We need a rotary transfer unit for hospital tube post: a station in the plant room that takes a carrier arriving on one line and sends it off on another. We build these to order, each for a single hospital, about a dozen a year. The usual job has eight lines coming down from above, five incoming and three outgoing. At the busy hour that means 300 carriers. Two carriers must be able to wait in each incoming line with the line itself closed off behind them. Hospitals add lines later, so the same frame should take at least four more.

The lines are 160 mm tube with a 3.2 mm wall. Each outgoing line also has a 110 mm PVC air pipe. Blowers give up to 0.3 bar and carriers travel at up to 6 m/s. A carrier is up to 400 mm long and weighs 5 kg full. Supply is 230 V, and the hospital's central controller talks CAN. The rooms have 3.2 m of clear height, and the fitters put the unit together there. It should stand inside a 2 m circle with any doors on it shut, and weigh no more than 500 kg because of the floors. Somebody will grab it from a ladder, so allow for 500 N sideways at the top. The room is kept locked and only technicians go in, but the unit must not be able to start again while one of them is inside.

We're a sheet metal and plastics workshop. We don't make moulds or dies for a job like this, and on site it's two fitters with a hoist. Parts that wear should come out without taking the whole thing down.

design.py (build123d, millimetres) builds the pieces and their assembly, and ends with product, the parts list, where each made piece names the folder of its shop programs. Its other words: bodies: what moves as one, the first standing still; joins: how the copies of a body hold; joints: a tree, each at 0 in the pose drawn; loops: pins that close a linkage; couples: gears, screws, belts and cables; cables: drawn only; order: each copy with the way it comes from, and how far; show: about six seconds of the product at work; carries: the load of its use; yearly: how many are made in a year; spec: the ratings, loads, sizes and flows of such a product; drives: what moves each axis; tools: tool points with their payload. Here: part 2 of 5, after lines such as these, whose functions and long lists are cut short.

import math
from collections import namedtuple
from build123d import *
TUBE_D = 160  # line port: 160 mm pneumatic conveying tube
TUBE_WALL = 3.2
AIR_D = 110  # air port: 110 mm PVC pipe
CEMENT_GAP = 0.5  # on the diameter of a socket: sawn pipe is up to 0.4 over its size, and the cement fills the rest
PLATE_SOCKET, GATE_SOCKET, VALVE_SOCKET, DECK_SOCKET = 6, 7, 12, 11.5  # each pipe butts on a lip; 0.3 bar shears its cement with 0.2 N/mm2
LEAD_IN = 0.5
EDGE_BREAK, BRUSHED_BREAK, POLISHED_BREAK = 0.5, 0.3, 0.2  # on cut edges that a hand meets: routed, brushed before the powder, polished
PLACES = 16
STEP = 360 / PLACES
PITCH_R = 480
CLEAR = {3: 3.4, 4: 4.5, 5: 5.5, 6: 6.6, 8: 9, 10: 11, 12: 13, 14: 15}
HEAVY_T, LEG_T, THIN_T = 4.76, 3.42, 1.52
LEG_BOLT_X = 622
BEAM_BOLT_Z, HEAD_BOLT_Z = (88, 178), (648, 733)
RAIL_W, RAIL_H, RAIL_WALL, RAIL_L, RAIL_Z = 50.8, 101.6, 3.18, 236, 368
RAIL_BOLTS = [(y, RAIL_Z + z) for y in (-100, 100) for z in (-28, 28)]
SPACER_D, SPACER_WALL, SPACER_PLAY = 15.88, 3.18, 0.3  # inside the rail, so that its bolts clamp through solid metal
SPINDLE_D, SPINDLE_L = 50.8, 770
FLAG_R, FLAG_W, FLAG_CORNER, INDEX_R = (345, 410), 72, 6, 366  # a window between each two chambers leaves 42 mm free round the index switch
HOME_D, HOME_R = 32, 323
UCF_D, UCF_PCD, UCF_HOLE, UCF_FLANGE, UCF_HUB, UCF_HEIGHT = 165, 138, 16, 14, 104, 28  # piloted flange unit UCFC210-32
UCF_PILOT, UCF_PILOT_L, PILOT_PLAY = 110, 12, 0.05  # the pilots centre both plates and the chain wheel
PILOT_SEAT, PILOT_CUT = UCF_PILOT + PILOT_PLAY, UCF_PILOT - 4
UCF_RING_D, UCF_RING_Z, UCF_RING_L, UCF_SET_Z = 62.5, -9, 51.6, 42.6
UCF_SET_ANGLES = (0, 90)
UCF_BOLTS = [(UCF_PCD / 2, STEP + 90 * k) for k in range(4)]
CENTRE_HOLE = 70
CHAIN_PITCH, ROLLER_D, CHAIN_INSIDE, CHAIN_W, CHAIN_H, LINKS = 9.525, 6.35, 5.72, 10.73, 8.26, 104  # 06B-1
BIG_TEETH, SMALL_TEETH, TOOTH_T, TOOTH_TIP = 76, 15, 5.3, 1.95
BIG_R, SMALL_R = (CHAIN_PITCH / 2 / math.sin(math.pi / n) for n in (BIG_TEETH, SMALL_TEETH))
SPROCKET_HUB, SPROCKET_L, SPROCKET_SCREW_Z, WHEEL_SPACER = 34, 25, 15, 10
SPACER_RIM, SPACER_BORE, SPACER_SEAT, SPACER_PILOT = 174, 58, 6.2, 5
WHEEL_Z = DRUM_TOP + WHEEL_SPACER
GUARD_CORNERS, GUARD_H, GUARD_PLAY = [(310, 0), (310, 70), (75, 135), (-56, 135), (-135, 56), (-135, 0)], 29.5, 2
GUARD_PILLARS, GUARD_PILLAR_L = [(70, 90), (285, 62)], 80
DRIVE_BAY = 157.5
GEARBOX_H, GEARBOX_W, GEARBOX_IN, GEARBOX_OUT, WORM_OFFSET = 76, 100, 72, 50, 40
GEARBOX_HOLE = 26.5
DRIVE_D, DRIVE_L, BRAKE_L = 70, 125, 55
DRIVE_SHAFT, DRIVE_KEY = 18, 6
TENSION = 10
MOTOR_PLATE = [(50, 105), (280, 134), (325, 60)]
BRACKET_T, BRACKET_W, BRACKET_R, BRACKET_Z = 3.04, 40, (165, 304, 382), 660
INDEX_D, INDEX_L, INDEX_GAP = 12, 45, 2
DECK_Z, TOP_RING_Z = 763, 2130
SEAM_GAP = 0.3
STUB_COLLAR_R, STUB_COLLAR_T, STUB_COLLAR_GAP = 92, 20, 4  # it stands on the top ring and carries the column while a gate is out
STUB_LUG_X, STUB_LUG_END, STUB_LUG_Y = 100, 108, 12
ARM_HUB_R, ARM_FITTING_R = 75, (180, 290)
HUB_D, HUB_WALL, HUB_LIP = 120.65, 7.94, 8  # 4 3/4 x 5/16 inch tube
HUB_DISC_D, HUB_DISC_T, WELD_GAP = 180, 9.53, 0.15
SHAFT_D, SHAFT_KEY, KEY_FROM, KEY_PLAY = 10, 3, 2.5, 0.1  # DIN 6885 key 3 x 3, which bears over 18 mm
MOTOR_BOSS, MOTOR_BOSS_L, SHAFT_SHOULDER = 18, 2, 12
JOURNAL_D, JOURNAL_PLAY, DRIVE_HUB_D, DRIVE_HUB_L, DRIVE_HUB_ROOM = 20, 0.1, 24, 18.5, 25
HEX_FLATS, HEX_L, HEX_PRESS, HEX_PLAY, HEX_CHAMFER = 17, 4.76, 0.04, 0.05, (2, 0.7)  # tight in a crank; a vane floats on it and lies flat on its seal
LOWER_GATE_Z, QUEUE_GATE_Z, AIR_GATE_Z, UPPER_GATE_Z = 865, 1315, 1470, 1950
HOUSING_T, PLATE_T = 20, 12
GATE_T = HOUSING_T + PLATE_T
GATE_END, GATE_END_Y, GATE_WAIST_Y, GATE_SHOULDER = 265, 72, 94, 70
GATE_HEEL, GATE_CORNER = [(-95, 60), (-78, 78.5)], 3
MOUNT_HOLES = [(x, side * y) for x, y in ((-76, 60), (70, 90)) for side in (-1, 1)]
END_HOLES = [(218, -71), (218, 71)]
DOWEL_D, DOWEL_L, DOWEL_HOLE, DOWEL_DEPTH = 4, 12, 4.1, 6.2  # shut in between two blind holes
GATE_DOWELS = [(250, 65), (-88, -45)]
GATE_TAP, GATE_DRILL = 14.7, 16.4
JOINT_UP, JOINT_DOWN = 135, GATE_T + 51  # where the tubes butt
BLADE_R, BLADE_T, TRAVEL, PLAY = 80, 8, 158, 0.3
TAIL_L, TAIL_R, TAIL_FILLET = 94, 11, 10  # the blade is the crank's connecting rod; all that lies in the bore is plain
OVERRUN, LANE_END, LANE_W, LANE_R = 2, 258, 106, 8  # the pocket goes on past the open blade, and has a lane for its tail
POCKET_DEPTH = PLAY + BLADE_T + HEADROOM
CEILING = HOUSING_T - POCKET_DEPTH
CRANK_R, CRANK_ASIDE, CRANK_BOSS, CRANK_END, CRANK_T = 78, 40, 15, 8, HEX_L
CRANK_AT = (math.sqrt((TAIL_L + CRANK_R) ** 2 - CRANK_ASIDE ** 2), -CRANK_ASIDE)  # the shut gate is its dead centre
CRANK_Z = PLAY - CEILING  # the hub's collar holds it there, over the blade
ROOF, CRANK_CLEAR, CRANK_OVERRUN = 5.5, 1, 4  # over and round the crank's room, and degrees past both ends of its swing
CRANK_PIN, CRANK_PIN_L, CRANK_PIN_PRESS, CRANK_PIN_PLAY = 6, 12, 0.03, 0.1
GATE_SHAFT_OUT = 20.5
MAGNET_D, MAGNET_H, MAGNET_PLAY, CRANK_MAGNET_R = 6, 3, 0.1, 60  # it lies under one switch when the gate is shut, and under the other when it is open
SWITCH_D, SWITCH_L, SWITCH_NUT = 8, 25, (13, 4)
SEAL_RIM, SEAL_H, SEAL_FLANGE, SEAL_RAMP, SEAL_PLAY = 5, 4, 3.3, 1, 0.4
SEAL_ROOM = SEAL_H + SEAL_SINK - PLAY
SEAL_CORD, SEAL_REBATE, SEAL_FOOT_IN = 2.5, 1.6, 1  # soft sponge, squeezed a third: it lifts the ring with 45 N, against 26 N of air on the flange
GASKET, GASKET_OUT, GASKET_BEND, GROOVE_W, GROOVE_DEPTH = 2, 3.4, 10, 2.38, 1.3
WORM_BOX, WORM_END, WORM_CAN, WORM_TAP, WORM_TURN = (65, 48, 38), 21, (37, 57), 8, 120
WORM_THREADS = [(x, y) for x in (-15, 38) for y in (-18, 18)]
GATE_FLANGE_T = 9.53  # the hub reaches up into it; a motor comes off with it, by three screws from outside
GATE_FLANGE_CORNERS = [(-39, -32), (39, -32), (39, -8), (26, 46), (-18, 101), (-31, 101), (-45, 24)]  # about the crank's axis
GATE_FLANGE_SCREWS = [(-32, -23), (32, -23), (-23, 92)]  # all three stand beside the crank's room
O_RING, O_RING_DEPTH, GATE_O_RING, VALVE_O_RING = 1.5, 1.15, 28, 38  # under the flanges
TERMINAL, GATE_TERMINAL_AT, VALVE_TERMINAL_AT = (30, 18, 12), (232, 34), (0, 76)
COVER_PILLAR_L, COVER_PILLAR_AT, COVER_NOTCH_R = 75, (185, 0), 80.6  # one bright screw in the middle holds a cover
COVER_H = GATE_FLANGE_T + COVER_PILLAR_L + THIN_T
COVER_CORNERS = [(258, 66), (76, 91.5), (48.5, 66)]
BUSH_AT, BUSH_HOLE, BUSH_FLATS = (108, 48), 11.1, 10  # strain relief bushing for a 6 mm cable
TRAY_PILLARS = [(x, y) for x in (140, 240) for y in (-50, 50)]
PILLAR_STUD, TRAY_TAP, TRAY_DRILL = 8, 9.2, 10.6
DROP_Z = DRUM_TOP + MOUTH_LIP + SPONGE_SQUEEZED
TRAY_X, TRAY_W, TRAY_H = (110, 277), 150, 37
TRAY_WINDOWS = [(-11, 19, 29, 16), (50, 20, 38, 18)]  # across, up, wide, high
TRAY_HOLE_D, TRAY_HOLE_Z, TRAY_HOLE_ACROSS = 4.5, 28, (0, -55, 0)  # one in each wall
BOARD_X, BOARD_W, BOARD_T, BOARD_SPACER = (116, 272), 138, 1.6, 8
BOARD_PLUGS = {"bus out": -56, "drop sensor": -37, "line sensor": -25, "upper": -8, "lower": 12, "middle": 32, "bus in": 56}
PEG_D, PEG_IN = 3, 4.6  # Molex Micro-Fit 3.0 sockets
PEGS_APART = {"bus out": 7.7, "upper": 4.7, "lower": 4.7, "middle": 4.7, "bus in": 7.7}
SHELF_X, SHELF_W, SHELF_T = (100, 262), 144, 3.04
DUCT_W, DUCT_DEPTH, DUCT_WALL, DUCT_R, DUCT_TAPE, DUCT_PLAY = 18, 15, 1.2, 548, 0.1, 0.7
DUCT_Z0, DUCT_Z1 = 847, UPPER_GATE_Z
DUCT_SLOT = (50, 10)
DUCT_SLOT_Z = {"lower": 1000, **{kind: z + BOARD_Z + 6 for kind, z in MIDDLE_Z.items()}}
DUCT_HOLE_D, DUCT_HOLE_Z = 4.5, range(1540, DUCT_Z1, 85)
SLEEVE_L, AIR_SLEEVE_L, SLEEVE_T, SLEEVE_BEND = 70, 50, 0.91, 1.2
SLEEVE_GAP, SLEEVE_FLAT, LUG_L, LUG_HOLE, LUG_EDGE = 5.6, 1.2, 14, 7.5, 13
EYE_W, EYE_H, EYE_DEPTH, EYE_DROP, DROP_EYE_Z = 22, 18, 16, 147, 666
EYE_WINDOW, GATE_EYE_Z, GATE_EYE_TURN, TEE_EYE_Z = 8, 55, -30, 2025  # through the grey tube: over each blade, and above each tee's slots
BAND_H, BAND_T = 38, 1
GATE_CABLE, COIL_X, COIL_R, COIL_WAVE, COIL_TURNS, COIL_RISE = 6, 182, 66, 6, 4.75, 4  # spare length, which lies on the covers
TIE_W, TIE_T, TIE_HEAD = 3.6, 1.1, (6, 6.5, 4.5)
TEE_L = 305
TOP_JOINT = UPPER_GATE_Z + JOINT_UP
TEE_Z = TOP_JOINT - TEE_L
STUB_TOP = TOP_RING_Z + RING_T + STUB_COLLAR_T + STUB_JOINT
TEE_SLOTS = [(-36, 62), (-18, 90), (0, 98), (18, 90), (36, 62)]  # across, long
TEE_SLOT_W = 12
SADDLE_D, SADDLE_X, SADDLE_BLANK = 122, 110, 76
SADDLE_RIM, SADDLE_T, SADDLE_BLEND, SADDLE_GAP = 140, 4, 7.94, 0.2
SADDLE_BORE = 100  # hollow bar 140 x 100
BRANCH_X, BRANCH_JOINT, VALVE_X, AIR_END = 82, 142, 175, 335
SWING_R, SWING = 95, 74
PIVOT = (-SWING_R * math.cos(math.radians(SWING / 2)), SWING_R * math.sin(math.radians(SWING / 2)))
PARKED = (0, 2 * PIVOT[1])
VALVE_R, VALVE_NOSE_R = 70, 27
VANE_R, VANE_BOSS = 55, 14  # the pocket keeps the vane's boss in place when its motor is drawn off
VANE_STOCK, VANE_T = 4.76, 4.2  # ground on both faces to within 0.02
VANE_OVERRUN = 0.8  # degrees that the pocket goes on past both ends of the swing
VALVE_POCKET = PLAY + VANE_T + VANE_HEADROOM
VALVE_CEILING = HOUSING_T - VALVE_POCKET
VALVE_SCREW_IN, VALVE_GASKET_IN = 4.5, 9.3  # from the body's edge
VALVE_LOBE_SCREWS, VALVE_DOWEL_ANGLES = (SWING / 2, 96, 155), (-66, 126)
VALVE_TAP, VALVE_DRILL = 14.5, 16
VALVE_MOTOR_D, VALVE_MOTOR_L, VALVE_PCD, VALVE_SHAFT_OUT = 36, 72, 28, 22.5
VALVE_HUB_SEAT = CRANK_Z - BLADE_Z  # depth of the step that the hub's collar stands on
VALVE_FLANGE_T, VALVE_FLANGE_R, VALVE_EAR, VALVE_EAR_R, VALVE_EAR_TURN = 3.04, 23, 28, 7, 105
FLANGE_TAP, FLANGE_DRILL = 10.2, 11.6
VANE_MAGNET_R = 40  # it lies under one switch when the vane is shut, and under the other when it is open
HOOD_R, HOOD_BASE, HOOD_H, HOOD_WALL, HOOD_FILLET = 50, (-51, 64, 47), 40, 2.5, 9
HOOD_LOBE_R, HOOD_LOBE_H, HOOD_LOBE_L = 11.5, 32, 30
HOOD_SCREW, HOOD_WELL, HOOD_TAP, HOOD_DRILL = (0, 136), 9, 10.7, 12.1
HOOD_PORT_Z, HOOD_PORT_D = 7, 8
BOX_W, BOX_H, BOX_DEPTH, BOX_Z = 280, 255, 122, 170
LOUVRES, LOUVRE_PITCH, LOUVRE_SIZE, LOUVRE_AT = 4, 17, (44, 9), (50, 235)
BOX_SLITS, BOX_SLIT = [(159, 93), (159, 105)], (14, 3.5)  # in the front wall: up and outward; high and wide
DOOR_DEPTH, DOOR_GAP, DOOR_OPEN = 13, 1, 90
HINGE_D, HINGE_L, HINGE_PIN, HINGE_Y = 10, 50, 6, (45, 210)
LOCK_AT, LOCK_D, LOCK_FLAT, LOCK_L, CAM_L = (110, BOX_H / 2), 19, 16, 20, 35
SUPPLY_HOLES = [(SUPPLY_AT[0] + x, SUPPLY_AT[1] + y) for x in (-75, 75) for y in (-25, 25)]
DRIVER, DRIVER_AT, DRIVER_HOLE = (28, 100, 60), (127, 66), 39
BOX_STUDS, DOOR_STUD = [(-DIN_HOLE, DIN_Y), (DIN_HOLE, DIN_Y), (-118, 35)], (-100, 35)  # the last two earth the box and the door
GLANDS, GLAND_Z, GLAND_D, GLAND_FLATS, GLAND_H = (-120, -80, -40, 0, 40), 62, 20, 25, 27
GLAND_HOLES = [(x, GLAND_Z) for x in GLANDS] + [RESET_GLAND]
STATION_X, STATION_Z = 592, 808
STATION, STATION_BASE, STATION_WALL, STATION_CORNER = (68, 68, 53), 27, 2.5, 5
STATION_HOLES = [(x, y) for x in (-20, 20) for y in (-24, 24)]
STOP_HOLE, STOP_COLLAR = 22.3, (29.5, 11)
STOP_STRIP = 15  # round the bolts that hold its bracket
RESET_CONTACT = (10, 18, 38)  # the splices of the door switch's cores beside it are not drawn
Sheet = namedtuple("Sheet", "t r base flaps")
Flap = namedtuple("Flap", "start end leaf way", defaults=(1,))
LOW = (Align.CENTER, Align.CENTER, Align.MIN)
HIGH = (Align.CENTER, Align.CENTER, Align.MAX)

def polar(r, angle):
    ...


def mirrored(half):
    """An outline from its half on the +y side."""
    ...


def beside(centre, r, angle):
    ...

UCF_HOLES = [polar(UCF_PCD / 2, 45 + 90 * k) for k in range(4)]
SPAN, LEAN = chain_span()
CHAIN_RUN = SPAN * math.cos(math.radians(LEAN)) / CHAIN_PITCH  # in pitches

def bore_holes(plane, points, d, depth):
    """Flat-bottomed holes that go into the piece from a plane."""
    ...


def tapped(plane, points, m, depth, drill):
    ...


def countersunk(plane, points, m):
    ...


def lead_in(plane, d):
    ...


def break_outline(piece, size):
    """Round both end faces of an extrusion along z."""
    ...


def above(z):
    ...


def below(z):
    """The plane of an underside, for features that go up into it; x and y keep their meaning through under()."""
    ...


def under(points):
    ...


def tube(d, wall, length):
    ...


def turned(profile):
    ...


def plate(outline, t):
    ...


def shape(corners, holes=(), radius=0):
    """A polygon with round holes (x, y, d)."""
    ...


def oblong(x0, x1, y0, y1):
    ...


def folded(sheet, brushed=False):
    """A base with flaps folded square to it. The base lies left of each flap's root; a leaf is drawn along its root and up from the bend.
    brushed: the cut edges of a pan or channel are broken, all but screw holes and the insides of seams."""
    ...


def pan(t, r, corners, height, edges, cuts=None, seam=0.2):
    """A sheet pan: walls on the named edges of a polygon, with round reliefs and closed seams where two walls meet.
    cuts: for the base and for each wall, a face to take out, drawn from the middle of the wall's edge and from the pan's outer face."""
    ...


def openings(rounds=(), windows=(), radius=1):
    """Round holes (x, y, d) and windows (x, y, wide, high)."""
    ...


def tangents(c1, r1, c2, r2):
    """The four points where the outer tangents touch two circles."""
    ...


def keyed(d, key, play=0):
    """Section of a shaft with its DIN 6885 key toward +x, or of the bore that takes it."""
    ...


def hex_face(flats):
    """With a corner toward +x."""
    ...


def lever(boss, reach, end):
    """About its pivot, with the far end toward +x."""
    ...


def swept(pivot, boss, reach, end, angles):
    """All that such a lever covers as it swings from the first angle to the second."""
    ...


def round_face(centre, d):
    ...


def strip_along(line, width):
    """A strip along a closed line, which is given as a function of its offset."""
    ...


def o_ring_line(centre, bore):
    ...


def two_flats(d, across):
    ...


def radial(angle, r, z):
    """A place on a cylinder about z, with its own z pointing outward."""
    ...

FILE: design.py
# ================================================================ drum drive
MOTOR_PLATE_HOLES = [polar(r, side * STEP) for r in ARM_FITTING_R for side in (-1, 1)] + [polar(ARM_HUB_R, (2 * k + 1) * STEP) for k in range(PLACES // 2)]
GUARD_HOLES = [(x, side * y) for side in (1, -1) for x, y in GUARD_PILLARS]
GEARBOX_HOLES = oblong(-GEARBOX_HOLE, GEARBOX_HOLE, -GEARBOX_HOLE, GEARBOX_HOLE)
GEARBOX_Z = DECK_Z - HUB_DISC_T
GUARD_Z = GEARBOX_Z - GUARD_PILLAR_L


def motor_plate_outline():
    """The lower spider's bottom disc, welded to its hub, with a wing for the drive. The slots let the gearbox slide outward to tighten the chain."""
    with BuildSketch() as outline:
        add(shape(mirrored(MOTOR_PLATE), radius=10))
        Circle(HUB_DISC_D / 2)
        Circle(HUB_D / 2 + WELD_GAP, mode=Mode.SUBTRACT)
        with Locations(*[(SPAN + x, y) for x, y in GEARBOX_HOLES]):
            SlotCenterToCenter(TENSION, CLEAR[8], mode=Mode.SUBTRACT)
    return outline.sketch


def make_motor_plate():
    with BuildPart() as piece:
        extrude(motor_plate_outline(), amount=HUB_DISC_T)
        break_outline(piece, BRUSHED_BREAK)
        bore_holes(above(HUB_DISC_T), MOTOR_PLATE_HOLES + GUARD_HOLES, CLEAR[6], HUB_DISC_T)
    return piece.part


def guard_sheet(side):
    """One half of the chain guard, which is drawn out sideways; z points down."""
    corners = [(x, side * max(y, SEAM_GAP)) for x, y in GUARD_CORNERS][::side]
    with BuildSketch() as cuts:
        Circle(SPINDLE_D / 2 + GUARD_PLAY)
        with Locations((SPAN, 0)):
            SlotCenterToCenter(TENSION, SPROCKET_HUB + 2 * GUARD_PLAY)
        add(openings([(x, side * y, CLEAR[6]) for x, y in GUARD_PILLARS]))
    return pan(THIN_T, THIN_T, corners, GUARD_H, range(5), {"base": cuts.sketch})


def make_left_guard():
    return folded(guard_sheet(-1))


def make_right_guard():
    return folded(guard_sheet(1))


def bracket_sheet():
    """A Z: x runs down the web, z outward."""
    t, half, drop = BRACKET_T, BRACKET_W / 2, DECK_Z - BRACKET_Z
    inner, web, outer = BRACKET_R
    top = shape(oblong(0, BRACKET_W, 0, web - t - inner), [(half, web - t - r, CLEAR[6]) for r in ARM_FITTING_R])
    sole = shape(oblong(0, BRACKET_W, 0, outer - web - 2 * t), [(half, r - web - 2 * t, INDEX_D + 0.4) for r in (HOME_R, INDEX_R)])
    flaps = [Flap((2 * t, half), (2 * t, -half), top, -1), Flap((drop - 2 * t, -half), (drop - 2 * t, half), sole)]
    return Sheet(t, t, shape(oblong(2 * t, drop - 2 * t, -half, half)), flaps)


def make_sensor_bracket():
    return folded(bracket_sheet())


def chain_pin(s):
    """The pin s pitches along the chain, clockwise from where it leaves the drum's wheel."""
    wrap = SMALL_TEETH * (0.5 - LEAN / 180)
    if s < CHAIN_RUN:
        return Vector(*polar(BIG_R, 90 - LEAN)) + Vector(*polar(s * CHAIN_PITCH, -LEAN))
    if s < CHAIN_RUN + wrap:
        return Vector(SPAN, 0) + Vector(*polar(SMALL_R, 90 - LEAN - (s - CHAIN_RUN) * 360 / SMALL_TEETH))
    s -= 2 * CHAIN_RUN + wrap
    if s < 0:
        return Vector(*polar(BIG_R, LEAN - 90)) - Vector(*polar(s * CHAIN_PITCH, LEAN))
    return Vector(*polar(BIG_R, LEAN - 90 - s * 360 / BIG_TEETH))


def chain_loop(out):
    with BuildSketch() as loop:
        Circle(BIG_R + out)
        with Locations((SPAN, 0)):
            Circle(SMALL_R + out)
        Polygon(*tangents((0, 0), BIG_R + out, (SPAN, 0), SMALL_R + out), align=None)
    return loop.sketch


def make_chain():
    # Each side's link plates are one band
    with BuildPart() as chain:
        with BuildSketch(above(-CHAIN_W / 2), above(CHAIN_INSIDE / 2)):
            add(chain_loop(CHAIN_H / 2))
            add(chain_loop(-CHAIN_H / 2), mode=Mode.SUBTRACT)
        extrude(amount=(CHAIN_W - CHAIN_INSIDE) / 2, dir=(0, 0, 1))
        with Locations(*[chain_pin(s) for s in range(LINKS)]):
            Cylinder(ROLLER_D / 2, CHAIN_INSIDE)
    return chain.part


def toothed(r, teeth, phase):
    seat = 0.51 * ROLLER_D
    with BuildSketch() as gap:
        Circle(seat)
        add(shape(mirrored([polar(seat, 110), (TOOTH_TIP + 1, seat + 1.3)])))
    with BuildSketch() as wheel:
        Circle(r + TOOTH_TIP)
        with PolarLocations(r, teeth, phase):
            add(gap.sketch, mode=Mode.SUBTRACT)
    return wheel.sketch


def make_chain_wheel():
    with BuildPart() as wheel:
        extrude(toothed(BIG_R, BIG_TEETH, DRIVE_BAY - LEAN), amount=TOOTH_T)
        bore_holes(above(TOOTH_T), [(0, 0)], CENTRE_HOLE, TOOTH_T)
        lead_in(below(0), CENTRE_HOLE)
        bore_holes(above(TOOTH_T), [polar(*p) for p in UCF_BOLTS], CLEAR[14], TOOTH_T)
    return wheel.part


def make_wheel_spacer():
    """Sits on the upper bearing's pilot, and centres the chain wheel on its own."""
    seat, pilot, top, c = PILOT_SEAT / 2, (CENTRE_HOLE - PILOT_PLAY) / 2, WHEEL_SPACER + SPACER_PILOT, LEAD_IN
    with BuildPart() as spacer:
        add(turned([(seat + c, 0), (SPACER_RIM / 2, 0), (SPACER_RIM / 2, WHEEL_SPACER), (pilot, WHEEL_SPACER), (pilot, top - c), (pilot - c, top), (SPACER_BORE / 2, top),
                    (SPACER_BORE / 2, SPACER_SEAT), (seat, SPACER_SEAT), (seat, c)]))
        bore_holes(above(WHEEL_SPACER), [polar(*p) for p in UCF_BOLTS], CLEAR[14], WHEEL_SPACER)
    return spacer.part


def make_motor_sprocket():
    with BuildPart() as sprocket:
        extrude(toothed(SMALL_R, SMALL_TEETH, 90 - LEAN + CHAIN_RUN * 360 / SMALL_TEETH), amount=TOOTH_T)
        Cylinder(SPROCKET_HUB / 2, SPROCKET_L, align=LOW)
        extrude(keyed(DRIVE_SHAFT, DRIVE_KEY), amount=SPROCKET_L, mode=Mode.SUBTRACT)
        bore_holes(Plane(radial(180, SPROCKET_HUB / 2, SPROCKET_SCREW_Z)), [(0, 0)], 6, SPROCKET_HUB / 2)
    return sprocket.part


def make_drum_gearmotor():
    """Worm gearbox with a slip clutch in its wheel, brushless motor, and the cap over brake and encoder; z = 0 is the mounting face."""
    axis = Plane((-WORM_OFFSET, GEARBOX_W / 2, -GEARBOX_H / 2), x_dir=(1, 0, 0), z_dir=(0, 1, 0))
    with BuildPart() as unit:
        with BuildSketch():
            add(shape(oblong(-GEARBOX_IN, GEARBOX_OUT, -GEARBOX_W / 2, GEARBOX_W / 2), radius=12))
        extrude(amount=-GEARBOX_H)
        with Locations(axis):
            Cylinder(DRIVE_D / 2 - 8, 6, align=LOW)
        with Locations(axis.offset(6)):
            Cylinder(DRIVE_D / 2, DRIVE_L, align=LOW)
            Cylinder(DRIVE_D / 2 - 3, DRIVE_L + BRAKE_L, align=LOW)
        bore_holes(above(0), GEARBOX_HOLES, 8, 14)
        bore_holes(below(-GEARBOX_H), [(0, 0)], DRIVE_SHAFT + 0.1, GEARBOX_H - 8)
    return unit.part


def output_shaft(d, key, inside, key_from, end):
    """A gearmotor's shaft with its key; it runs from z = inside down to end."""
    with BuildPart() as shaft:
        with Locations((0, 0, inside)):
            Cylinder(d / 2, inside - end, align=HIGH)
        extrude(Pos(0, 0, key_from) * keyed(d, key), amount=end - key_from)
    return shaft.part


def make_drum_motor_shaft():
    return output_shaft(DRIVE_SHAFT, DRIVE_KEY, -8, -GEARBOX_H - 2, WHEEL_Z - GEARBOX_Z)


def make_bearing_housing():
    """z = 0 is the mounting face; the pilot points down."""
    with BuildPart() as housing:
        Cylinder(UCF_D / 2, UCF_FLANGE, align=LOW)
        Cylinder(UCF_PILOT / 2, UCF_PILOT_L, align=HIGH)
        chamfer(housing.edges().group_by(Axis.Z)[0], 2 * LEAD_IN)
        with Locations((0, 0, UCF_FLANGE)):
            Cone(UCF_HUB / 2, 0.47 * UCF_HUB, UCF_HEIGHT - UCF_FLANGE, align=LOW)
        bore_holes(above(UCF_HEIGHT), [(0, 0)], UCF_RING_D + 0.1, UCF_HEIGHT + UCF_PILOT_L)
        for face in (above(UCF_HEIGHT), below(-UCF_PILOT_L)):
            bore_holes(face, [(0, 0)], 0.8 * UCF_HUB, 7)
        bore_holes(below(0), UCF_HOLES, UCF_HOLE, UCF_FLANGE)
    return housing.part


def make_bearing_ring():
    with BuildPart() as ring:
        add(tube(UCF_RING_D, (UCF_RING_D - SPINDLE_D) / 2, UCF_RING_L))
        for angle in UCF_SET_ANGLES:
            bore_holes(Plane(radial(angle, UCF_RING_D / 2, UCF_SET_Z)), [(0, 0)], 10, UCF_RING_D / 4)
    return ring.part


# ================================================================ gate
def crank_angle(x):
    """The way that the crank points when the blade has travelled x."""
    apart = math.dist(CRANK_AT, (x, 0))
    corner = math.acos(min(1, (apart ** 2 + CRANK_R ** 2 - TAIL_L ** 2) / (2 * apart * CRANK_R)))
    return math.degrees(math.atan2(CRANK_ASIDE, x - CRANK_AT[0]) - corner)


CRANK_SHUT, CRANK_OPEN = crank_angle(0), crank_angle(TRAVEL)
CRANK_SWING = CRANK_SHUT - CRANK_OPEN
SWITCHES = [beside(CRANK_AT, CRANK_MAGNET_R, angle) for angle in (CRANK_SHUT, CRANK_OPEN)]
GATE_FLANGE_HOLES = [(CRANK_AT[0] + x, CRANK_AT[1] + y) for x, y in GATE_FLANGE_SCREWS]
GATE_MOTOR_HOLES = [tuple((Rot(0, 0, WORM_TURN) * Pos(*p)).position)[:2] for p in WORM_THREADS]
FLANGE_PILLAR_AT = (COVER_PILLAR_AT[0] - CRANK_AT[0], COVER_PILLAR_AT[1] - CRANK_AT[1])


def gate_outline():
    """The shoulders lie along the seams, where the ducts stand between two gates."""
    slope, inset = math.tan(math.radians(STEP / 2)), (DUCT_W / 2 + DUCT_PLAY) / math.cos(math.radians(STEP / 2))
    waist = ((GATE_WAIST_Y + inset) / slope - PITCH_R, GATE_WAIST_Y)
    shoulder = (GATE_SHOULDER, (PITCH_R + GATE_SHOULDER) * slope - inset)
    with BuildSketch() as outline:
        Polygon(*mirrored(GATE_HEEL + [(0, GATE_WAIST_Y), waist, shoulder, (GATE_END, GATE_END_Y)]), align=None)
        fillet(outline.vertices().filter_by(lambda v: v.X < 0 or v.X > GATE_SHOULDER + 1), GATE_CORNER)
    return outline.sketch


def gate_pocket(out=0):
    """Its two straight walls guide the blade's rim."""
    half = LANE_W / 2 + out
    with BuildSketch() as pocket:
        with Locations(((TRAVEL + OVERRUN - PLAY) / 2, 0)):
            SlotCenterToCenter(TRAVEL + OVERRUN + PLAY, 2 * (BLADE_R + PLAY + out))
        add(shape(oblong(TRAVEL, LANE_END + out, -half, half), radius=LANE_R + out))
    return pocket.sketch


def crank_room():
    """In the pocket's ceiling, outside the bore."""
    return swept(CRANK_AT, CRANK_BOSS + CRANK_CLEAR, CRANK_R, CRANK_END + CRANK_CLEAR, (CRANK_OPEN - CRANK_OVERRUN, CRANK_SHUT + CRANK_OVERRUN))


def gate_gasket_line(offset=0):
    """Round the pocket and the seal's room, inside all screws and dowels."""
    out = GASKET_OUT + offset
    inside = lambda v: (1 < v.X < TRAVEL - 1) or (TRAVEL + OVERRUN + 1 < v.X < LANE_END - LANE_R - 1)
    with BuildSketch() as line:
        add(gate_pocket(out))
        Circle((TUBE_D + SEAL_RIM + SEAL_PLAY) / 2 + out)
        fillet(line.vertices().filter_by(lambda v: inside(v) and abs(v.Y) > 1), GASKET_BEND - out)
    return line.sketch


def make_gate_gasket():
    return plate(strip_along(gate_gasket_line, GASKET), GASKET)


def pipe_port(face, d, through, socket):
    bore_holes(face, [(0, 0)], d - 2 * TUBE_WALL, through)
    bore_holes(face, [(0, 0)], d + CEMENT_GAP, socket)
    lead_in(face, d + CEMENT_GAP)


def make_gate_housing():
    with BuildPart() as housing:
        extrude(gate_outline(), amount=-HOUSING_T)
        extrude(Pos(0, 0, -HOUSING_T) * gate_pocket(), amount=POCKET_DEPTH, mode=Mode.SUBTRACT)
        extrude(Pos(0, 0, -HOUSING_T) * strip_along(gate_gasket_line, GROOVE_W), amount=GROOVE_DEPTH, mode=Mode.SUBTRACT)
        extrude(Pos(0, 0, -CEILING) * crank_room(), amount=CEILING - ROOF, dir=(0, 0, 1), mode=Mode.SUBTRACT)
        pipe_port(above(0), TUBE_D, HOUSING_T, GATE_SOCKET)
        bore_holes(above(0), [CRANK_AT], JOURNAL_D, ROOF)
        lead_in(Pos(*CRANK_AT), JOURNAL_D)
        extrude(strip_along(o_ring_line(CRANK_AT, GATE_O_RING), GROOVE_W), amount=-O_RING_DEPTH, mode=Mode.SUBTRACT)
        bore_holes(above(0), GATE_FLANGE_HOLES, 4, CEILING)
        bore_holes(above(0), SWITCHES, SWITCH_D, ROOF)
        tapped(below(-HOUSING_T), MOUNT_HOLES + END_HOLES, 6, GATE_TAP, GATE_DRILL)
        bore_holes(below(-HOUSING_T), under(GATE_DOWELS), DOWEL_HOLE, DOWEL_DEPTH)
    return housing.part


def seal_seat(d):
    """Port through a bottom plate: the pipe's socket below, the room of the seal ring above."""
    pipe_port(below(0), d, PLATE_T, PLATE_SOCKET)
    bore_holes(above(PLATE_T), [(0, 0)], d + SEAL_RIM + SEAL_PLAY, SEAL_ROOM)
    lead_in(above(PLATE_T), d + SEAL_RIM + SEAL_PLAY)


def make_gate_plate():
    with BuildPart() as bottom:
        extrude(gate_outline(), amount=PLATE_T)
        seal_seat(TUBE_D)
        bore_holes(below(0), MOUNT_HOLES + END_HOLES, CLEAR[6], PLATE_T)
        tapped(below(0), TRAY_PILLARS, 4, TRAY_TAP, TRAY_DRILL)
        bore_holes(above(PLATE_T), GATE_DOWELS, DOWEL_HOLE, DOWEL_DEPTH)
    return bottom.part


def seal_ring(d):
    """The cord lies in a rebate round the foot, and the housing laps the flange. Standing on its foot, the ring still holds the blade 0.2 above the plate.
    The ramps are higher than the ring can rise, so the blade pushes it down."""
    r0, r1, r2, foot = d / 2 - TUBE_WALL, d / 2 - PLAY, (d + SEAL_RIM) / 2, (d - SEAL_FOOT_IN) / 2
    return turned([(r0, 0), (foot, 0), (foot, SEAL_REBATE), (r2, SEAL_REBATE), (r2, SEAL_FLANGE - LEAD_IN), (r2 - LEAD_IN, SEAL_FLANGE), (r1, SEAL_FLANGE),
                   (r1 - SEAL_H + SEAL_FLANGE, SEAL_H), (r0 + SEAL_RAMP, SEAL_H), (r0, SEAL_H - SEAL_RAMP)])


def make_gate_seal():
    return seal_ring(TUBE_D)


def blade_outline():
    """About the disc's centre, with the tail toward +x."""
    with BuildSketch() as outline:
        Circle(BLADE_R)
        with Locations((TAIL_L / 2, 0)):
            SlotCenterToCenter(TAIL_L, 2 * TAIL_R)
        fillet(outline.vertices().filter_by(lambda v: 0 < v.X < BLADE_R and abs(v.Y) > 1), TAIL_FILLET)
    return outline.sketch


def make_gate_blade():
    with BuildPart() as blade:
        extrude(blade_outline(), amount=BLADE_T)
        bore_holes(above(BLADE_T), [(TAIL_L, 0)], CRANK_PIN + CRANK_PIN_PLAY, BLADE_T)
        lead_in(Pos(TAIL_L, 0, BLADE_T), CRANK_PIN + CRANK_PIN_PLAY)
    return blade.part


def crank_outline():
    return lever(CRANK_BOSS, CRANK_R, CRANK_END)


def make_gate_crank():
    with BuildPart() as crank:
        extrude(crank_outline(), amount=CRANK_T)
        extrude(hex_face(HEX_FLATS - HEX_PRESS), amount=CRANK_T, mode=Mode.SUBTRACT)
        bore_holes(above(CRANK_T), [(CRANK_R, 0)], CRANK_PIN - CRANK_PIN_PRESS, CRANK_T)
        bore_holes(above(CRANK_T), [(CRANK_MAGNET_R, 0)], MAGNET_D + MAGNET_PLAY, CRANK_T)
    return crank.part


def make_drive_hub():
    """z = 0 is the end of the hexagon; the keyway points to one of its corners."""
    journal, collar, step, c = (JOURNAL_D - JOURNAL_PLAY) / 2, DRIVE_HUB_D / 2, -CRANK_Z, LEAD_IN
    with BuildPart() as hub:
        add(turned([(0, 0), (journal - HEX_CHAMFER[0], 0), (journal, HEX_CHAMFER[1]), (journal, step), (collar, step), (collar, DRIVE_HUB_L - c), (collar - c, DRIVE_HUB_L), (0, DRIVE_HUB_L)]))
        with BuildSketch():
            Circle(collar)
            add(hex_face(HEX_FLATS), mode=Mode.SUBTRACT)
        extrude(amount=HEX_L, mode=Mode.SUBTRACT)
        extrude(keyed(SHAFT_D, SHAFT_KEY, KEY_PLAY), amount=DRIVE_HUB_L, mode=Mode.SUBTRACT)
        lead_in(above(DRIVE_HUB_L), SHAFT_D)
    return hub.part


def gate_flange_outline():
    """About the motor's shaft."""
    return shape(GATE_FLANGE_CORNERS, [(0, 0, DRIVE_HUB_ROOM)], 5)


def make_gate_flange():
    with BuildPart() as flange:
        extrude(gate_flange_outline(), amount=GATE_FLANGE_T)
        bore_holes(above(GATE_FLANGE_T), GATE_MOTOR_HOLES + GATE_FLANGE_SCREWS, CLEAR[4], GATE_FLANGE_T)
        countersunk(below(0), under(GATE_MOTOR_HOLES), 4)
        bore_holes(above(GATE_FLANGE_T), [FLANGE_PILLAR_AT], 4, GATE_FLANGE_T)
    return flange.part


WORM_TAIL = (WORM_BOX[0] - WORM_END + WORM_CAN[1], 0, WORM_BOX[2] / 2)


def make_gate_motor():
    length, width, height = WORM_BOX
    with BuildPart() as motor:
        with BuildSketch():
            add(shape(oblong(-WORM_END, length - WORM_END, -width / 2, width / 2), radius=3))
        extrude(amount=height)
        with Locations(Plane.YZ.offset(length - WORM_END)), Locations((0, height / 2)):
            Cylinder(WORM_CAN[0] / 2, WORM_CAN[1], align=LOW)
        Cylinder(MOTOR_BOSS / 2, MOTOR_BOSS_L, align=HIGH)
        bore_holes(below(-MOTOR_BOSS_L), [(0, 0)], SHAFT_SHOULDER + 0.1, height - 2)
        bore_holes(below(0), WORM_THREADS, 4, WORM_TAP)
    return motor.part


def stepped_shaft(inside, out):
    """Its shoulder lies flush with the gearbox's boss."""
    with BuildPart() as shaft:
        add(output_shaft(SHAFT_D, SHAFT_KEY, inside, -KEY_FROM, -out))
        with Locations((0, 0, inside)):
            Cylinder(SHAFT_SHOULDER / 2, inside + MOTOR_BOSS_L, align=HIGH)
    return shaft.part


def make_gate_motor_shaft():
    return stepped_shaft(WORM_BOX[2] - 4, GATE_SHAFT_OUT)


def cover_sheet():
    """Five walls folded down from the top, which closes round the spigot; z points down."""
    with BuildSketch() as holes:
        add(openings([(0, 0, 2 * COVER_NOTCH_R), (*COVER_PILLAR_AT, CLEAR[4])]))
        add(Pos(*under([BUSH_AT])[0]) * two_flats(BUSH_HOLE, BUSH_FLATS))
    return pan(THIN_T, THIN_T, mirrored(COVER_CORNERS[::-1]), COVER_H, range(5), {"base": holes.sketch})


def make_gate_cover():
    return folded(cover_sheet())


def eye_window(angle, z):
    bore_holes(Plane(radial(angle, TUBE_D / 2, z)), [(0, 0)], EYE_WINDOW, 2 * TUBE_WALL)


def make_upper_spigot():
    with BuildPart() as spigot:
        add(tube(TUBE_D, TUBE_WALL, JOINT_UP + GATE_SOCKET))
        eye_window(GATE_EYE_TURN, GATE_SOCKET + GATE_EYE_Z)
    return spigot.part


def make_lower_spigot():
    return tube(TUBE_D, TUBE_WALL, JOINT_DOWN - GATE_T + PLATE_SOCKET)


# ================================================================ columns
def make_drop_tube():
    return tube(TUBE_D, TUBE_WALL, DECK_Z + DECK_SOCKET - DROP_Z)


def make_queue_lower_tube():
    return tube(TUBE_D, TUBE_WALL, QUEUE_GATE_Z - JOINT_DOWN - LOWER_GATE_Z - JOINT_UP)


def make_queue_upper_tube():
    return tube(TUBE_D, TUBE_WALL, UPPER_GATE_Z - JOINT_DOWN - QUEUE_GATE_Z - JOINT_UP)


def make_air_lower_tube():
    return tube(TUBE_D, TUBE_WALL, AIR_GATE_Z - JOINT_DOWN - LOWER_GATE_Z - JOINT_UP)


def make_air_upper_tube():
    return tube(TUBE_D, TUBE_WALL, TEE_Z - AIR_GATE_Z - JOINT_UP)


def make_line_stub():
    return tube(TUBE_D, TUBE_WALL, STUB_TOP - TOP_JOINT)


def make_stub_collar():
    """One screw across its slit clamps it to the stub."""
    with BuildSketch() as outline:
        Circle(STUB_COLLAR_R)
        add(shape(oblong(TUBE_D / 2 + 2, STUB_LUG_END, -STUB_LUG_Y, STUB_LUG_Y), radius=2))
        Circle(TUBE_D / 2, mode=Mode.SUBTRACT)
        add(shape(oblong(0, STUB_LUG_END + 1, -STUB_COLLAR_GAP / 2, STUB_COLLAR_GAP / 2)), mode=Mode.SUBTRACT)
    with BuildPart() as collar:
        extrude(outline.sketch, amount=STUB_COLLAR_T, dir=(0, 0, 1))
        bore_holes(Plane.XZ.offset(STUB_LUG_Y), [(STUB_LUG_X, STUB_COLLAR_T / 2)], CLEAR[6], 2 * STUB_LUG_Y)
    return collar.part


def sleeve_lug(d):
    """Angle at which a sleeve's roll ends, and the centre of the bend into its lug."""
    angle = math.degrees(math.asin(SLEEVE_GAP / (d / 2)))
    x, y = polar(d / 2 + SLEEVE_T + SLEEVE_BEND, angle)
    dx, dy = polar(SLEEVE_FLAT, angle - 90)
    return angle, (x + dx, y + dy)


def sleeve(d, length):
    """A rolled band with two lugs that screws draw together."""
    angle, (x, y) = sleeve_lug(d)
    with BuildPart() as piece:
        with BuildSketch(above(-length / 2)):
            with BuildLine() as half:
                for r, bend in ((d / 2, SLEEVE_BEND + SLEEVE_T), (d / 2 + SLEEVE_T, SLEEVE_BEND)):
                    knee = (x - polar(bend, angle)[0], y - polar(bend, angle)[1])
                    Line(polar(r, angle), knee)
                    RadiusArc(knee, (x, y - bend), -bend)
                    Line((x, y - bend), (d / 2 + LUG_L, y - bend))
                Line((d / 2 + LUG_L, y - SLEEVE_BEND), (d / 2 + LUG_L, y - SLEEVE_BEND - SLEEVE_T))
                mirror(half.edges(), about=Plane.XZ)
                for r in (d / 2, d / 2 + SLEEVE_T):
                    CenterArc((0, 0), r, angle, 360 - 2 * angle)
            make_face()
        extrude(amount=length)
        break_outline(piece, POLISHED_BREAK)
        bore_holes(Plane.XZ.offset(y), [(d / 2 + LUG_HOLE, side * (length / 2 - LUG_EDGE)) for side in (-1, 1)], CLEAR[5], 2 * y)
    return piece.part


def make_clamp_sleeve():
    return sleeve(TUBE_D, SLEEVE_L)


def make_air_sleeve():
    return sleeve(AIR_D, AIR_SLEEVE_L)


def tray_sheet():
    half = TRAY_W / 2 - 2 * THIN_T
    cuts = {k: openings([(across, TRAY_HOLE_Z, TRAY_HOLE_D)], TRAY_WINDOWS if k == 1 else ()) for k, across in enumerate(TRAY_HOLE_ACROSS)}
    cuts["base"] = openings([(*p, CLEAR[4]) for p in TRAY_PILLARS])
    return pan(THIN_T, THIN_T, oblong(TRAY_X[0], TRAY_X[1] - 2 * THIN_T, -half, half), TRAY_H, range(3), cuts)


def make_board_tray():
    return folded(tray_sheet())


def make_line_board():
    pegs = [BOARD_PLUGS[name] + side * apart / 2 for name, apart in PEGS_APART.items() for side in (-1, 1)]
    holes = [(*p, 4.3) for p in TRAY_PILLARS] + [(BOARD_X[0] + PEG_IN, y, PEG_D) for y in pegs]
    return plate(shape(oblong(*BOARD_X, -BOARD_W / 2, BOARD_W / 2), holes), BOARD_T)


def shelf_outline():
    return shape(oblong(*SHELF_X, -SHELF_W / 2, SHELF_W / 2), [(*p, CLEAR[4]) for p in TRAY_PILLARS], 4)


def make_shelf():
    return plate(shelf_outline(), SHELF_T)


def make_cable_duct():
    """Self-adhesive mini trunking, slotted on the side of the column that it serves."""
    # Its snap-on lid is one with the channel
    with BuildPart() as duct:
        with BuildSketch():
            Rectangle(DUCT_DEPTH, DUCT_W)
            Rectangle(DUCT_DEPTH - 2 * DUCT_WALL, DUCT_W - 2 * DUCT_WALL, mode=Mode.SUBTRACT)
        extrude(amount=DUCT_Z1 - DUCT_Z0)
        with BuildSketch(Plane.XZ.offset(DUCT_W / 2)):
            with Locations(*[(0, z - DUCT_Z0) for z in DUCT_SLOT_Z.values()]):
                SlotOverall(*DUCT_SLOT, rotation=90)
            with Locations(*[(0, z - DUCT_Z0) for z in DUCT_HOLE_Z]):
                Circle(DUCT_HOLE_D / 2)
        extrude(amount=-DUCT_WALL, mode=Mode.SUBTRACT)
    return duct.part


def make_carrier_sensor():
    """Optical reflex sensor whose saddle is taped to a clear tube, or over the window of a grey one; the origin is on the tube's axis."""
    with BuildPart() as eye:
        with Locations((TUBE_D / 2 + EYE_DEPTH, 0, 0)):
            Box(EYE_DEPTH + 2, EYE_W, EYE_H, align=(Align.MAX, Align.CENTER, Align.CENTER))
        fillet(eye.edges().filter_by(Axis.X), 6)
        Cylinder(TUBE_D / 2 + 0.05, 2 * EYE_H, mode=Mode.SUBTRACT)
    return eye.part


def make_sensor_band():
    with BuildPart() as strap:
        add(tube(TUBE_D + 2 * BAND_T, BAND_T, BAND_H))
        with Locations((TUBE_D / 2, 0, BAND_H / 2)):
            Box(EYE_DEPTH, EYE_W + 0.4, EYE_H + 0.4, mode=Mode.SUBTRACT)
    return strap.part

def make_cable_tie():
    """Closed round the turns of a coil, which run along y; it stands on z = 0."""
    wide, high = 2 * COIL_WAVE + GATE_CABLE, COIL_RISE * (COIL_TURNS - 0.5) + GATE_CABLE
    with BuildPart() as tie:
        with BuildSketch(Plane.XZ):
            with Locations((0, TIE_T + high / 2)):
                RectangleRounded(wide + 2 * TIE_T, high + 2 * TIE_T, GATE_CABLE / 2 + TIE_T)
                RectangleRounded(wide, high, GATE_CABLE / 2, mode=Mode.SUBTRACT)
        extrude(amount=TIE_W / 2, both=True)
        with Locations((0, 0, TIE_T + high)):
            Box(*TIE_HEAD, align=LOW)
    return tie.part


# ================================================================ air branch and valve
def make_air_tee():
    """Slots let the air pass and keep the carrier guided."""
    with BuildPart() as tee:
        add(tube(TUBE_D, TUBE_WALL, TEE_L))
        with BuildSketch(Plane.YZ):
            for y, length in TEE_SLOTS:
                with Locations((y, TEE_L / 2)):
                    SlotOverall(length, TEE_SLOT_W, rotation=90)
        extrude(amount=TUBE_D, mode=Mode.SUBTRACT)
        eye_window(180, TEE_EYE_Z - TEE_Z)
    return tee.part


def make_saddle():
    """z = 0 is the socket's mouth; the tee's axis runs along y. Its flange is cemented to the tee all round."""
    tee = Pos(0, 0, SADDLE_X) * Rot(90, 0, 0)
    with BuildPart() as saddle:
        Cylinder(SADDLE_RIM / 2, SADDLE_X, align=LOW)
        with Locations(tee * Rot(0, 0, 90)):
            Cylinder((TUBE_D + SADDLE_GAP) / 2 + SADDLE_T, 2 * SADDLE_RIM, mode=Mode.INTERSECT)
        Cylinder(SADDLE_D / 2, SADDLE_X, align=LOW)
        fillet(saddle.edges().filter_by(lambda e: all(abs(math.hypot(p.X, p.Y) - SADDLE_D / 2) < 0.01 and 1 < p.Z < SADDLE_X - 1 for p in (e @ 0, e @ 0.5, e @ 1))), SADDLE_BLEND)
        with Locations(tee * Rot(0, 0, 90)):
            Cylinder((TUBE_D + SADDLE_GAP) / 2, 2 * SADDLE_RIM, mode=Mode.SUBTRACT)
        bore_holes(below(0), [(0, 0)], SADDLE_BORE, SADDLE_X)
        bore_holes(below(0), [(0, 0)], AIR_D + CEMENT_GAP, SADDLE_X - BRANCH_X)
    return saddle.part


def make_branch_pipe():
    return tube(AIR_D, TUBE_WALL, BRANCH_JOINT - BRANCH_X)


def make_valve_spigot():
    return tube(AIR_D, TUBE_WALL, VALVE_X + PLATE_SOCKET - BRANCH_JOINT)


def make_air_stub():
    return tube(AIR_D, TUBE_WALL, AIR_END - VALVE_X - GATE_T + VALVE_SOCKET)


def fan(nose, r, overrun=0):
    """All that a vane with these radii at its pivot and its disc covers on its swing."""
    return swept(PIVOT, nose, SWING_R, r, (-SWING / 2 - overrun, SWING / 2 + overrun))


def valve_outline():
    return fan(VALVE_NOSE_R, VALVE_R)


def valve_pocket():
    return fan(VANE_BOSS + PLAY, VANE_R + PLAY, VANE_OVERRUN)


def valve_gasket_line(offset=0):
    return fan(VALVE_NOSE_R - VALVE_GASKET_IN + offset, VALVE_R - VALVE_GASKET_IN + offset)


def on_lobe(angle):
    """A place for a screw on the port's lobe, or for a positive angle on the parked vane's."""
    return beside(PARKED if angle > 0 else (0, 0), VALVE_R - VALVE_SCREW_IN, angle)


VALVE_HOLES = [beside(PIVOT, VALVE_NOSE_R - VALVE_SCREW_IN, 180), *[beside(PIVOT, SWING_R + VALVE_R - VALVE_SCREW_IN, side * SWING / 6) for side in (-1, 1)],
               *[on_lobe(side * angle) for side in (-1, 1) for angle in VALVE_LOBE_SCREWS]]
VALVE_DOWELS = [on_lobe(angle) for angle in VALVE_DOWEL_ANGLES]
VALVE_THREADS = [polar(VALVE_PCD / 2, 45 + 90 * k) for k in range(4)]
VALVE_EARS = [polar(VALVE_EAR, VALVE_EAR_TURN + turn) for turn in (0, 180)]
VALVE_FLANGE_HOLES = [(PIVOT[0] + x, PIVOT[1] + y) for x, y in VALVE_EARS]
VANE_MAGNET_AT = polar(VANE_MAGNET_R, SWING / 2)
VALVE_SWITCHES = [beside(PIVOT, VANE_MAGNET_R, angle) for angle in (0, SWING)]


def make_valve_housing():
    with BuildPart() as housing:
        extrude(valve_outline(), amount=-HOUSING_T, dir=(0, 0, 1))
        extrude(Pos(0, 0, -HOUSING_T) * valve_pocket(), amount=VALVE_POCKET, dir=(0, 0, 1), mode=Mode.SUBTRACT)
        extrude(Pos(0, 0, -HOUSING_T) * strip_along(valve_gasket_line, GROOVE_W), amount=GROOVE_DEPTH, dir=(0, 0, 1), mode=Mode.SUBTRACT)
        pipe_port(above(0), AIR_D, HOUSING_T, VALVE_SOCKET)
        bore_holes(above(0), [PIVOT], JOURNAL_D, VALVE_CEILING)
        bore_holes(above(0), [PIVOT], DRIVE_HUB_ROOM, VALVE_HUB_SEAT)
        lead_in(Pos(*PIVOT), DRIVE_HUB_ROOM)
        extrude(strip_along(o_ring_line(PIVOT, VALVE_O_RING), GROOVE_W), amount=-O_RING_DEPTH, mode=Mode.SUBTRACT)
        tapped(above(0), VALVE_FLANGE_HOLES, 4, FLANGE_TAP, FLANGE_DRILL)
        bore_holes(above(0), VALVE_SWITCHES, SWITCH_D, VALVE_CEILING)
        tapped(above(0), [HOOD_SCREW], 4, HOOD_TAP, HOOD_DRILL)
        tapped(below(-HOUSING_T), under(VALVE_HOLES), 4, VALVE_TAP, VALVE_DRILL)
        bore_holes(below(-HOUSING_T), under(VALVE_DOWELS), DOWEL_HOLE, DOWEL_DEPTH)
    return housing.part


def make_valve_plate():
    with BuildPart() as bottom:
        extrude(valve_outline(), amount=PLATE_T, dir=(0, 0, 1))
        seal_seat(AIR_D)
        bore_holes(above(PLATE_T), VALVE_HOLES, CLEAR[4], PLATE_T)
        bore_holes(above(PLATE_T), VALVE_DOWELS, DOWEL_HOLE, DOWEL_DEPTH)
    return bottom.part


def make_valve_gasket():
    return plate(strip_along(valve_gasket_line, GASKET), GASKET)


def make_valve_seal():
    return seal_ring(AIR_D)


def vane_outline():
    return lever(VANE_BOSS, SWING_R, VANE_R)


def make_valve_vane():
    with BuildPart() as vane:
        extrude(vane_outline(), amount=VANE_T)
        extrude(hex_face(HEX_FLATS + HEX_PLAY), amount=VANE_T, mode=Mode.SUBTRACT)
        bore_holes(above(VANE_T), [VANE_MAGNET_AT], MAGNET_D + MAGNET_PLAY, VANE_T)
    return vane.part


def valve_flange_outline():
    """About the motor's shaft."""
    with BuildSketch() as outline:
        Circle(VALVE_FLANGE_R)
        for ear in VALVE_EARS:
            add(round_face(ear, 2 * VALVE_EAR_R))
            Polygon(*tangents((0, 0), VALVE_FLANGE_R, ear, VALVE_EAR_R), align=None)
        Circle(MOTOR_BOSS / 2 + 0.15, mode=Mode.SUBTRACT)
    return outline.sketch


def make_valve_flange():
    """The countersunk screws in its ears centre it on the housing."""
    with BuildPart() as flange:
        extrude(valve_flange_outline(), amount=VALVE_FLANGE_T)
        for face, points, m in ((below(0), VALVE_THREADS, 3), (above(VALVE_FLANGE_T), VALVE_EARS, 4)):
            bore_holes(face, points, CLEAR[m], VALVE_FLANGE_T)
            countersunk(face, points, m)
    return flange.part


def make_valve_motor():
    with BuildPart() as motor:
        Cylinder(VALVE_MOTOR_D / 2, VALVE_MOTOR_L / 2, align=LOW)
        Cylinder(VALVE_MOTOR_D / 2 - 1, VALVE_MOTOR_L, align=LOW)
        fillet(motor.edges().group_by(Axis.Z)[-1], 2)
        Cylinder(MOTOR_BOSS / 2, MOTOR_BOSS_L, align=HIGH)
        bore_holes(below(-MOTOR_BOSS_L), [(0, 0)], SHAFT_SHOULDER + 0.1, 22)
        bore_holes(below(0), VALVE_THREADS, 3, 8)
    return motor.part


def make_valve_motor_shaft():
    return stepped_shaft(20, VALVE_SHAFT_OUT)


def hood_lobe(inset):
    """Over the switch beside the motor."""
    x, y = VALVE_SWITCHES[1]
    with BuildPart() as lobe:
        with BuildSketch():
            with Locations((x + HOOD_LOBE_L / 2, y)):
                SlotCenterToCenter(HOOD_LOBE_L, 2 * (HOOD_LOBE_R - inset))
        extrude(amount=HOOD_LOBE_H - inset)
        fillet(lobe.edges().group_by(Axis.Z)[-1], HOOD_FILLET - inset)
    return lobe.part


def hood_body(inset):
    left, right, y = HOOD_BASE
    with BuildPart() as body:
        with BuildSketch() as outline:
            with BuildLine():
                heel = HOOD_WALL + HOOD_FILLET
                right_side = tangents((right - heel, y), heel - inset, PARKED, HOOD_R - inset)[:2]
                left_side = tangents((left + heel, y), heel - inset, PARKED, HOOD_R - inset)[2:]
                Polyline(*left_side, (left_side[1][0], 0), (right_side[0][0], 0), *right_side)
                ThreePointArc(right_side[1], (PARKED[0], PARKED[1] + HOOD_R - inset), left_side[0])
            make_face()
        extrude(amount=HOOD_H - inset, dir=(0, 0, 1))
        fillet(body.edges().group_by(Axis.Z)[-1].sort_by(Axis.Y)[1:], HOOD_FILLET - inset)
        add(hood_lobe(inset))
        Cylinder(AIR_D / 2 + 0.6 + inset, 3 * HOOD_H, mode=Mode.SUBTRACT)
        with Locations((0, y + inset, 0)):
            Box(4 * HOOD_R, HOOD_R, 3 * HOOD_H, align=(Align.CENTER, Align.MAX, Align.CENTER), mode=Mode.SUBTRACT)
    return body.part


def make_valve_hood():
    """Covers the switches and the terminal block, and sits astride the air stub."""
    with BuildPart() as hood:
        add(hood_body(0))
        add(hood_body(HOOD_WALL), mode=Mode.SUBTRACT)
        with Locations(HOOD_SCREW):
            Cylinder(HOOD_WELL / 2 + 2, HOOD_H, align=LOW)
        bore_holes(above(HOOD_H), [HOOD_SCREW], HOOD_WELL, HOOD_H - HOOD_WALL)
        bore_holes(above(HOOD_H), [HOOD_SCREW], CLEAR[4], HOOD_H)
        bore_holes(Plane.YZ.offset(2 * HOOD_R), [(VALVE_TERMINAL_AT[1], HOOD_PORT_Z)], HOOD_PORT_D, 4 * HOOD_R)
    return hood.part


# ================================================================ power box
BOX_BOLTS = [(y, z - BOX_Z) for y, z in RAIL_BOLTS]
BOX_CORNERS = oblong(-BOX_W / 2 + 2 * THIN_T, BOX_W / 2 - 2 * THIN_T, 2 * THIN_T, BOX_H - 2 * THIN_T)
DOOR_Z = BOX_DEPTH + DOOR_GAP + DOOR_DEPTH
DRIVER_HOLES = [(DRIVER_AT[0] + side * DRIVER_HOLE, DRIVER_AT[1]) for side in (-1, 1)]


def make_box_rail():
    with BuildPart() as rail:
        with BuildSketch(Plane.XZ.offset(-RAIL_L / 2)):
            Rectangle(RAIL_W, RAIL_H)
            Rectangle(RAIL_W - 2 * RAIL_WALL, RAIL_H - 2 * RAIL_WALL, mode=Mode.SUBTRACT)
        extrude(amount=RAIL_L)
        bore_holes(Plane.YZ.offset(RAIL_W / 2), [(y, z - RAIL_Z) for y, z in RAIL_BOLTS], CLEAR[8], RAIL_W)
    return rail.part


def make_rail_spacer():
    return tube(SPACER_D, SPACER_WALL, RAIL_W - 2 * RAIL_WALL - SPACER_PLAY)


def box_sheet():
    """Walls: 0 the bottom, 1 the rear, 2 the top, 3 the front."""
    slots = lambda side: [(side * (LOUVRE_AT[1] - k * LOUVRE_PITCH - BOX_H / 2), LOUVRE_AT[0], *LOUVRE_SIZE[::-1]) for k in range(LOUVRES)]
    back = [(*p, CLEAR[8]) for p in BOX_BOLTS] + [(*p, CLEAR[4]) for p in SUPPLY_HOLES] + [(*p, 4) for p in BOX_STUDS]
    cuts = {"base": openings(back),
            0: openings([(*p, GLAND_D + 0.2) for p in GLAND_HOLES], [(70 + k * LOUVRE_PITCH, GLAND_Z + 20, *LOUVRE_SIZE[::-1]) for k in range(LOUVRES)]),
            1: openings(windows=slots(1) + [(0, DOOR_Z - LOCK_L - 1.6, 44, 3.2)]),
            3: openings([(BOX_H / 2 - y, z, CLEAR[4]) for y, z in DRIVER_HOLES], slots(-1) + [(BOX_H / 2 - y, z, *BOX_SLIT) for y, z in BOX_SLITS])}
    return pan(THIN_T, THIN_T, BOX_CORNERS, BOX_DEPTH, range(4), cuts)


def make_power_box():
    return folded(box_sheet(), brushed=True)


def door_sheet():
    """Seen from inside, so x runs the other way than on the box."""
    with BuildSketch() as holes:
        add(Pos(-LOCK_AT[0], LOCK_AT[1]) * two_flats(LOCK_D + 0.3, LOCK_FLAT + 0.3))
        add(openings([(-DOOR_STUD[0], DOOR_STUD[1], 4)]))
    return pan(THIN_T, THIN_T, BOX_CORNERS, DOOR_DEPTH, range(4), {"base": holes.sketch})


def make_box_door():
    return folded(door_sheet(), brushed=True)


def hinge_half(side):
    with BuildPart() as half:
        Cylinder(HINGE_D / 2, HINGE_L / 2, align=LOW if side > 0 else HIGH)
        fillet(half.edges().group_by(Axis.Z)[-1 if side > 0 else 0], 3.5)
        Cylinder(HINGE_PIN / 2 + 0.1 * (side > 0), 18 + 2 * (side > 0), align=LOW, mode=Mode.SUBTRACT if side > 0 else Mode.ADD)
    return half.part


def make_lock_barrel():
    with BuildPart() as barrel:
        extrude(two_flats(LOCK_D, LOCK_FLAT), amount=-LOCK_L)
        Cylinder(11.5, 2.5, align=LOW)
        bore_holes(above(2.5), [(0, 0)], 13.1, LOCK_L + 2.5)
    return barrel.part


def make_lock_plug():
    with BuildPart() as plug:
        with Locations((0, 0, 2.5)):
            Cylinder(6.5, LOCK_L + 2.7, align=HIGH)
            Box(2.3, 7.8, LOCK_L, align=HIGH, mode=Mode.SUBTRACT)
        with Locations((0, 0, -LOCK_L - 0.2)):
            Box(7, 7, 2, align=HIGH)
    return plug.part


def make_lock_cam():
    with BuildPart() as cam:
        with BuildSketch(above(-LOCK_L - 0.2)):
            with Locations((CAM_L / 2 - 4, 0)):
                SlotOverall(CAM_L + 8, 16)
            Rectangle(7, 7, mode=Mode.SUBTRACT)
        extrude(amount=-2)
    return cam.part


def stop_bracket_outline():
    """x points outward and y up, as on the leg."""
    (x0, x1), (z0, z1) = ((middle - size / 2, middle + size / 2) for middle, size in ((STATION_X, STATION[0]), (STATION_Z, STATION[1])))
    left, right, low = LEG_BOLT_X - STOP_STRIP, LEG_BOLT_X + STOP_STRIP, HEAD_BOLT_Z[0] - STOP_STRIP
    corners = [(left, low), (right, low), (right, z0), (x1, z0 + STOP_STRIP), (x1, z1), (x0, z1), (x0, z0), (left, z0 + x0 - left)]
    return shape(corners, [(LEG_BOLT_X, z, CLEAR[10]) for z in HEAD_BOLT_Z], STATION_CORNER)


STOP_BRACKET_HOLES = [(STATION_X + x, STATION_Z + y) for x, y in STATION_HOLES]
STATION_ENTRY = Pos(0, -STATION[1] / 2, STATION_BASE / 2) * Rot(90, 0, 0)
RESET_ENTRIES = [STATION_ENTRY, Rot(0, 0, 180) * STATION_ENTRY]


def make_stop_bracket():
    with BuildPart() as bracket:
        extrude(stop_bracket_outline(), amount=LEG_T)
        bore_holes(above(LEG_T), STOP_BRACKET_HOLES, 4, LEG_T)
    return bracket.part


def station_outline(inset=0):
    with BuildSketch() as outline:
        RectangleRounded(STATION[0] - 2 * inset, STATION[1] - 2 * inset, STATION_CORNER - inset / 2)
    return outline.sketch


def button_box(entries):
    with BuildPart() as box:
        extrude(station_outline(), amount=STATION_BASE)
        extrude(Pos(0, 0, STATION_WALL) * station_outline(STATION_WALL), amount=STATION_BASE, mode=Mode.SUBTRACT)
        bore_holes(below(0), STATION_HOLES, CLEAR[4], STATION_WALL)
        for entry in entries:
            bore_holes(Plane(entry), [(0, 0)], GLAND_D, STATION_WALL)
    return box.part


def button_lid():
    """z = 0 is its face."""
    depth = STATION[2] - STATION_BASE
    with BuildPart() as lid:
        extrude(station_outline(), amount=-depth)
        fillet(lid.edges().group_by(Axis.Z)[-1], 2)
        extrude(Pos(0, 0, -STATION_WALL) * station_outline(STATION_WALL), amount=-depth, mode=Mode.SUBTRACT)
        bore_holes(above(0), [(0, 0)], STOP_HOLE, STATION_WALL)
    return lid.part


def make_stop_button():
    with BuildPart() as body:
        Cylinder(STOP_COLLAR[0] / 2, STOP_COLLAR[1], align=LOW)
        Cylinder(11, 13, align=HIGH)
    return body.part


def make_reset_button():
    """Flush button, with its contact block behind."""
    with BuildPart() as button:
        add(make_stop_button())
        bore_holes(above(STOP_COLLAR[1]), [(0, 0)], 22, 1)
        Box(*RESET_CONTACT, align=HIGH)
    return button.part


def make_stop_head():
    with BuildPart() as head:
        Cylinder(9, 9, align=LOW)
        with Locations((0, 0, 9)):
            Cylinder(20, 19, align=LOW)
        fillet(head.edges().group_by(Axis.Z)[-1], 9)
    return head.part


def block(x, y, z, radius=2):
    with BuildPart() as piece:
        Box(x, y, z, align=LOW)
        fillet(piece.edges().filter_by(Axis.Z), radius)
    return piece.part
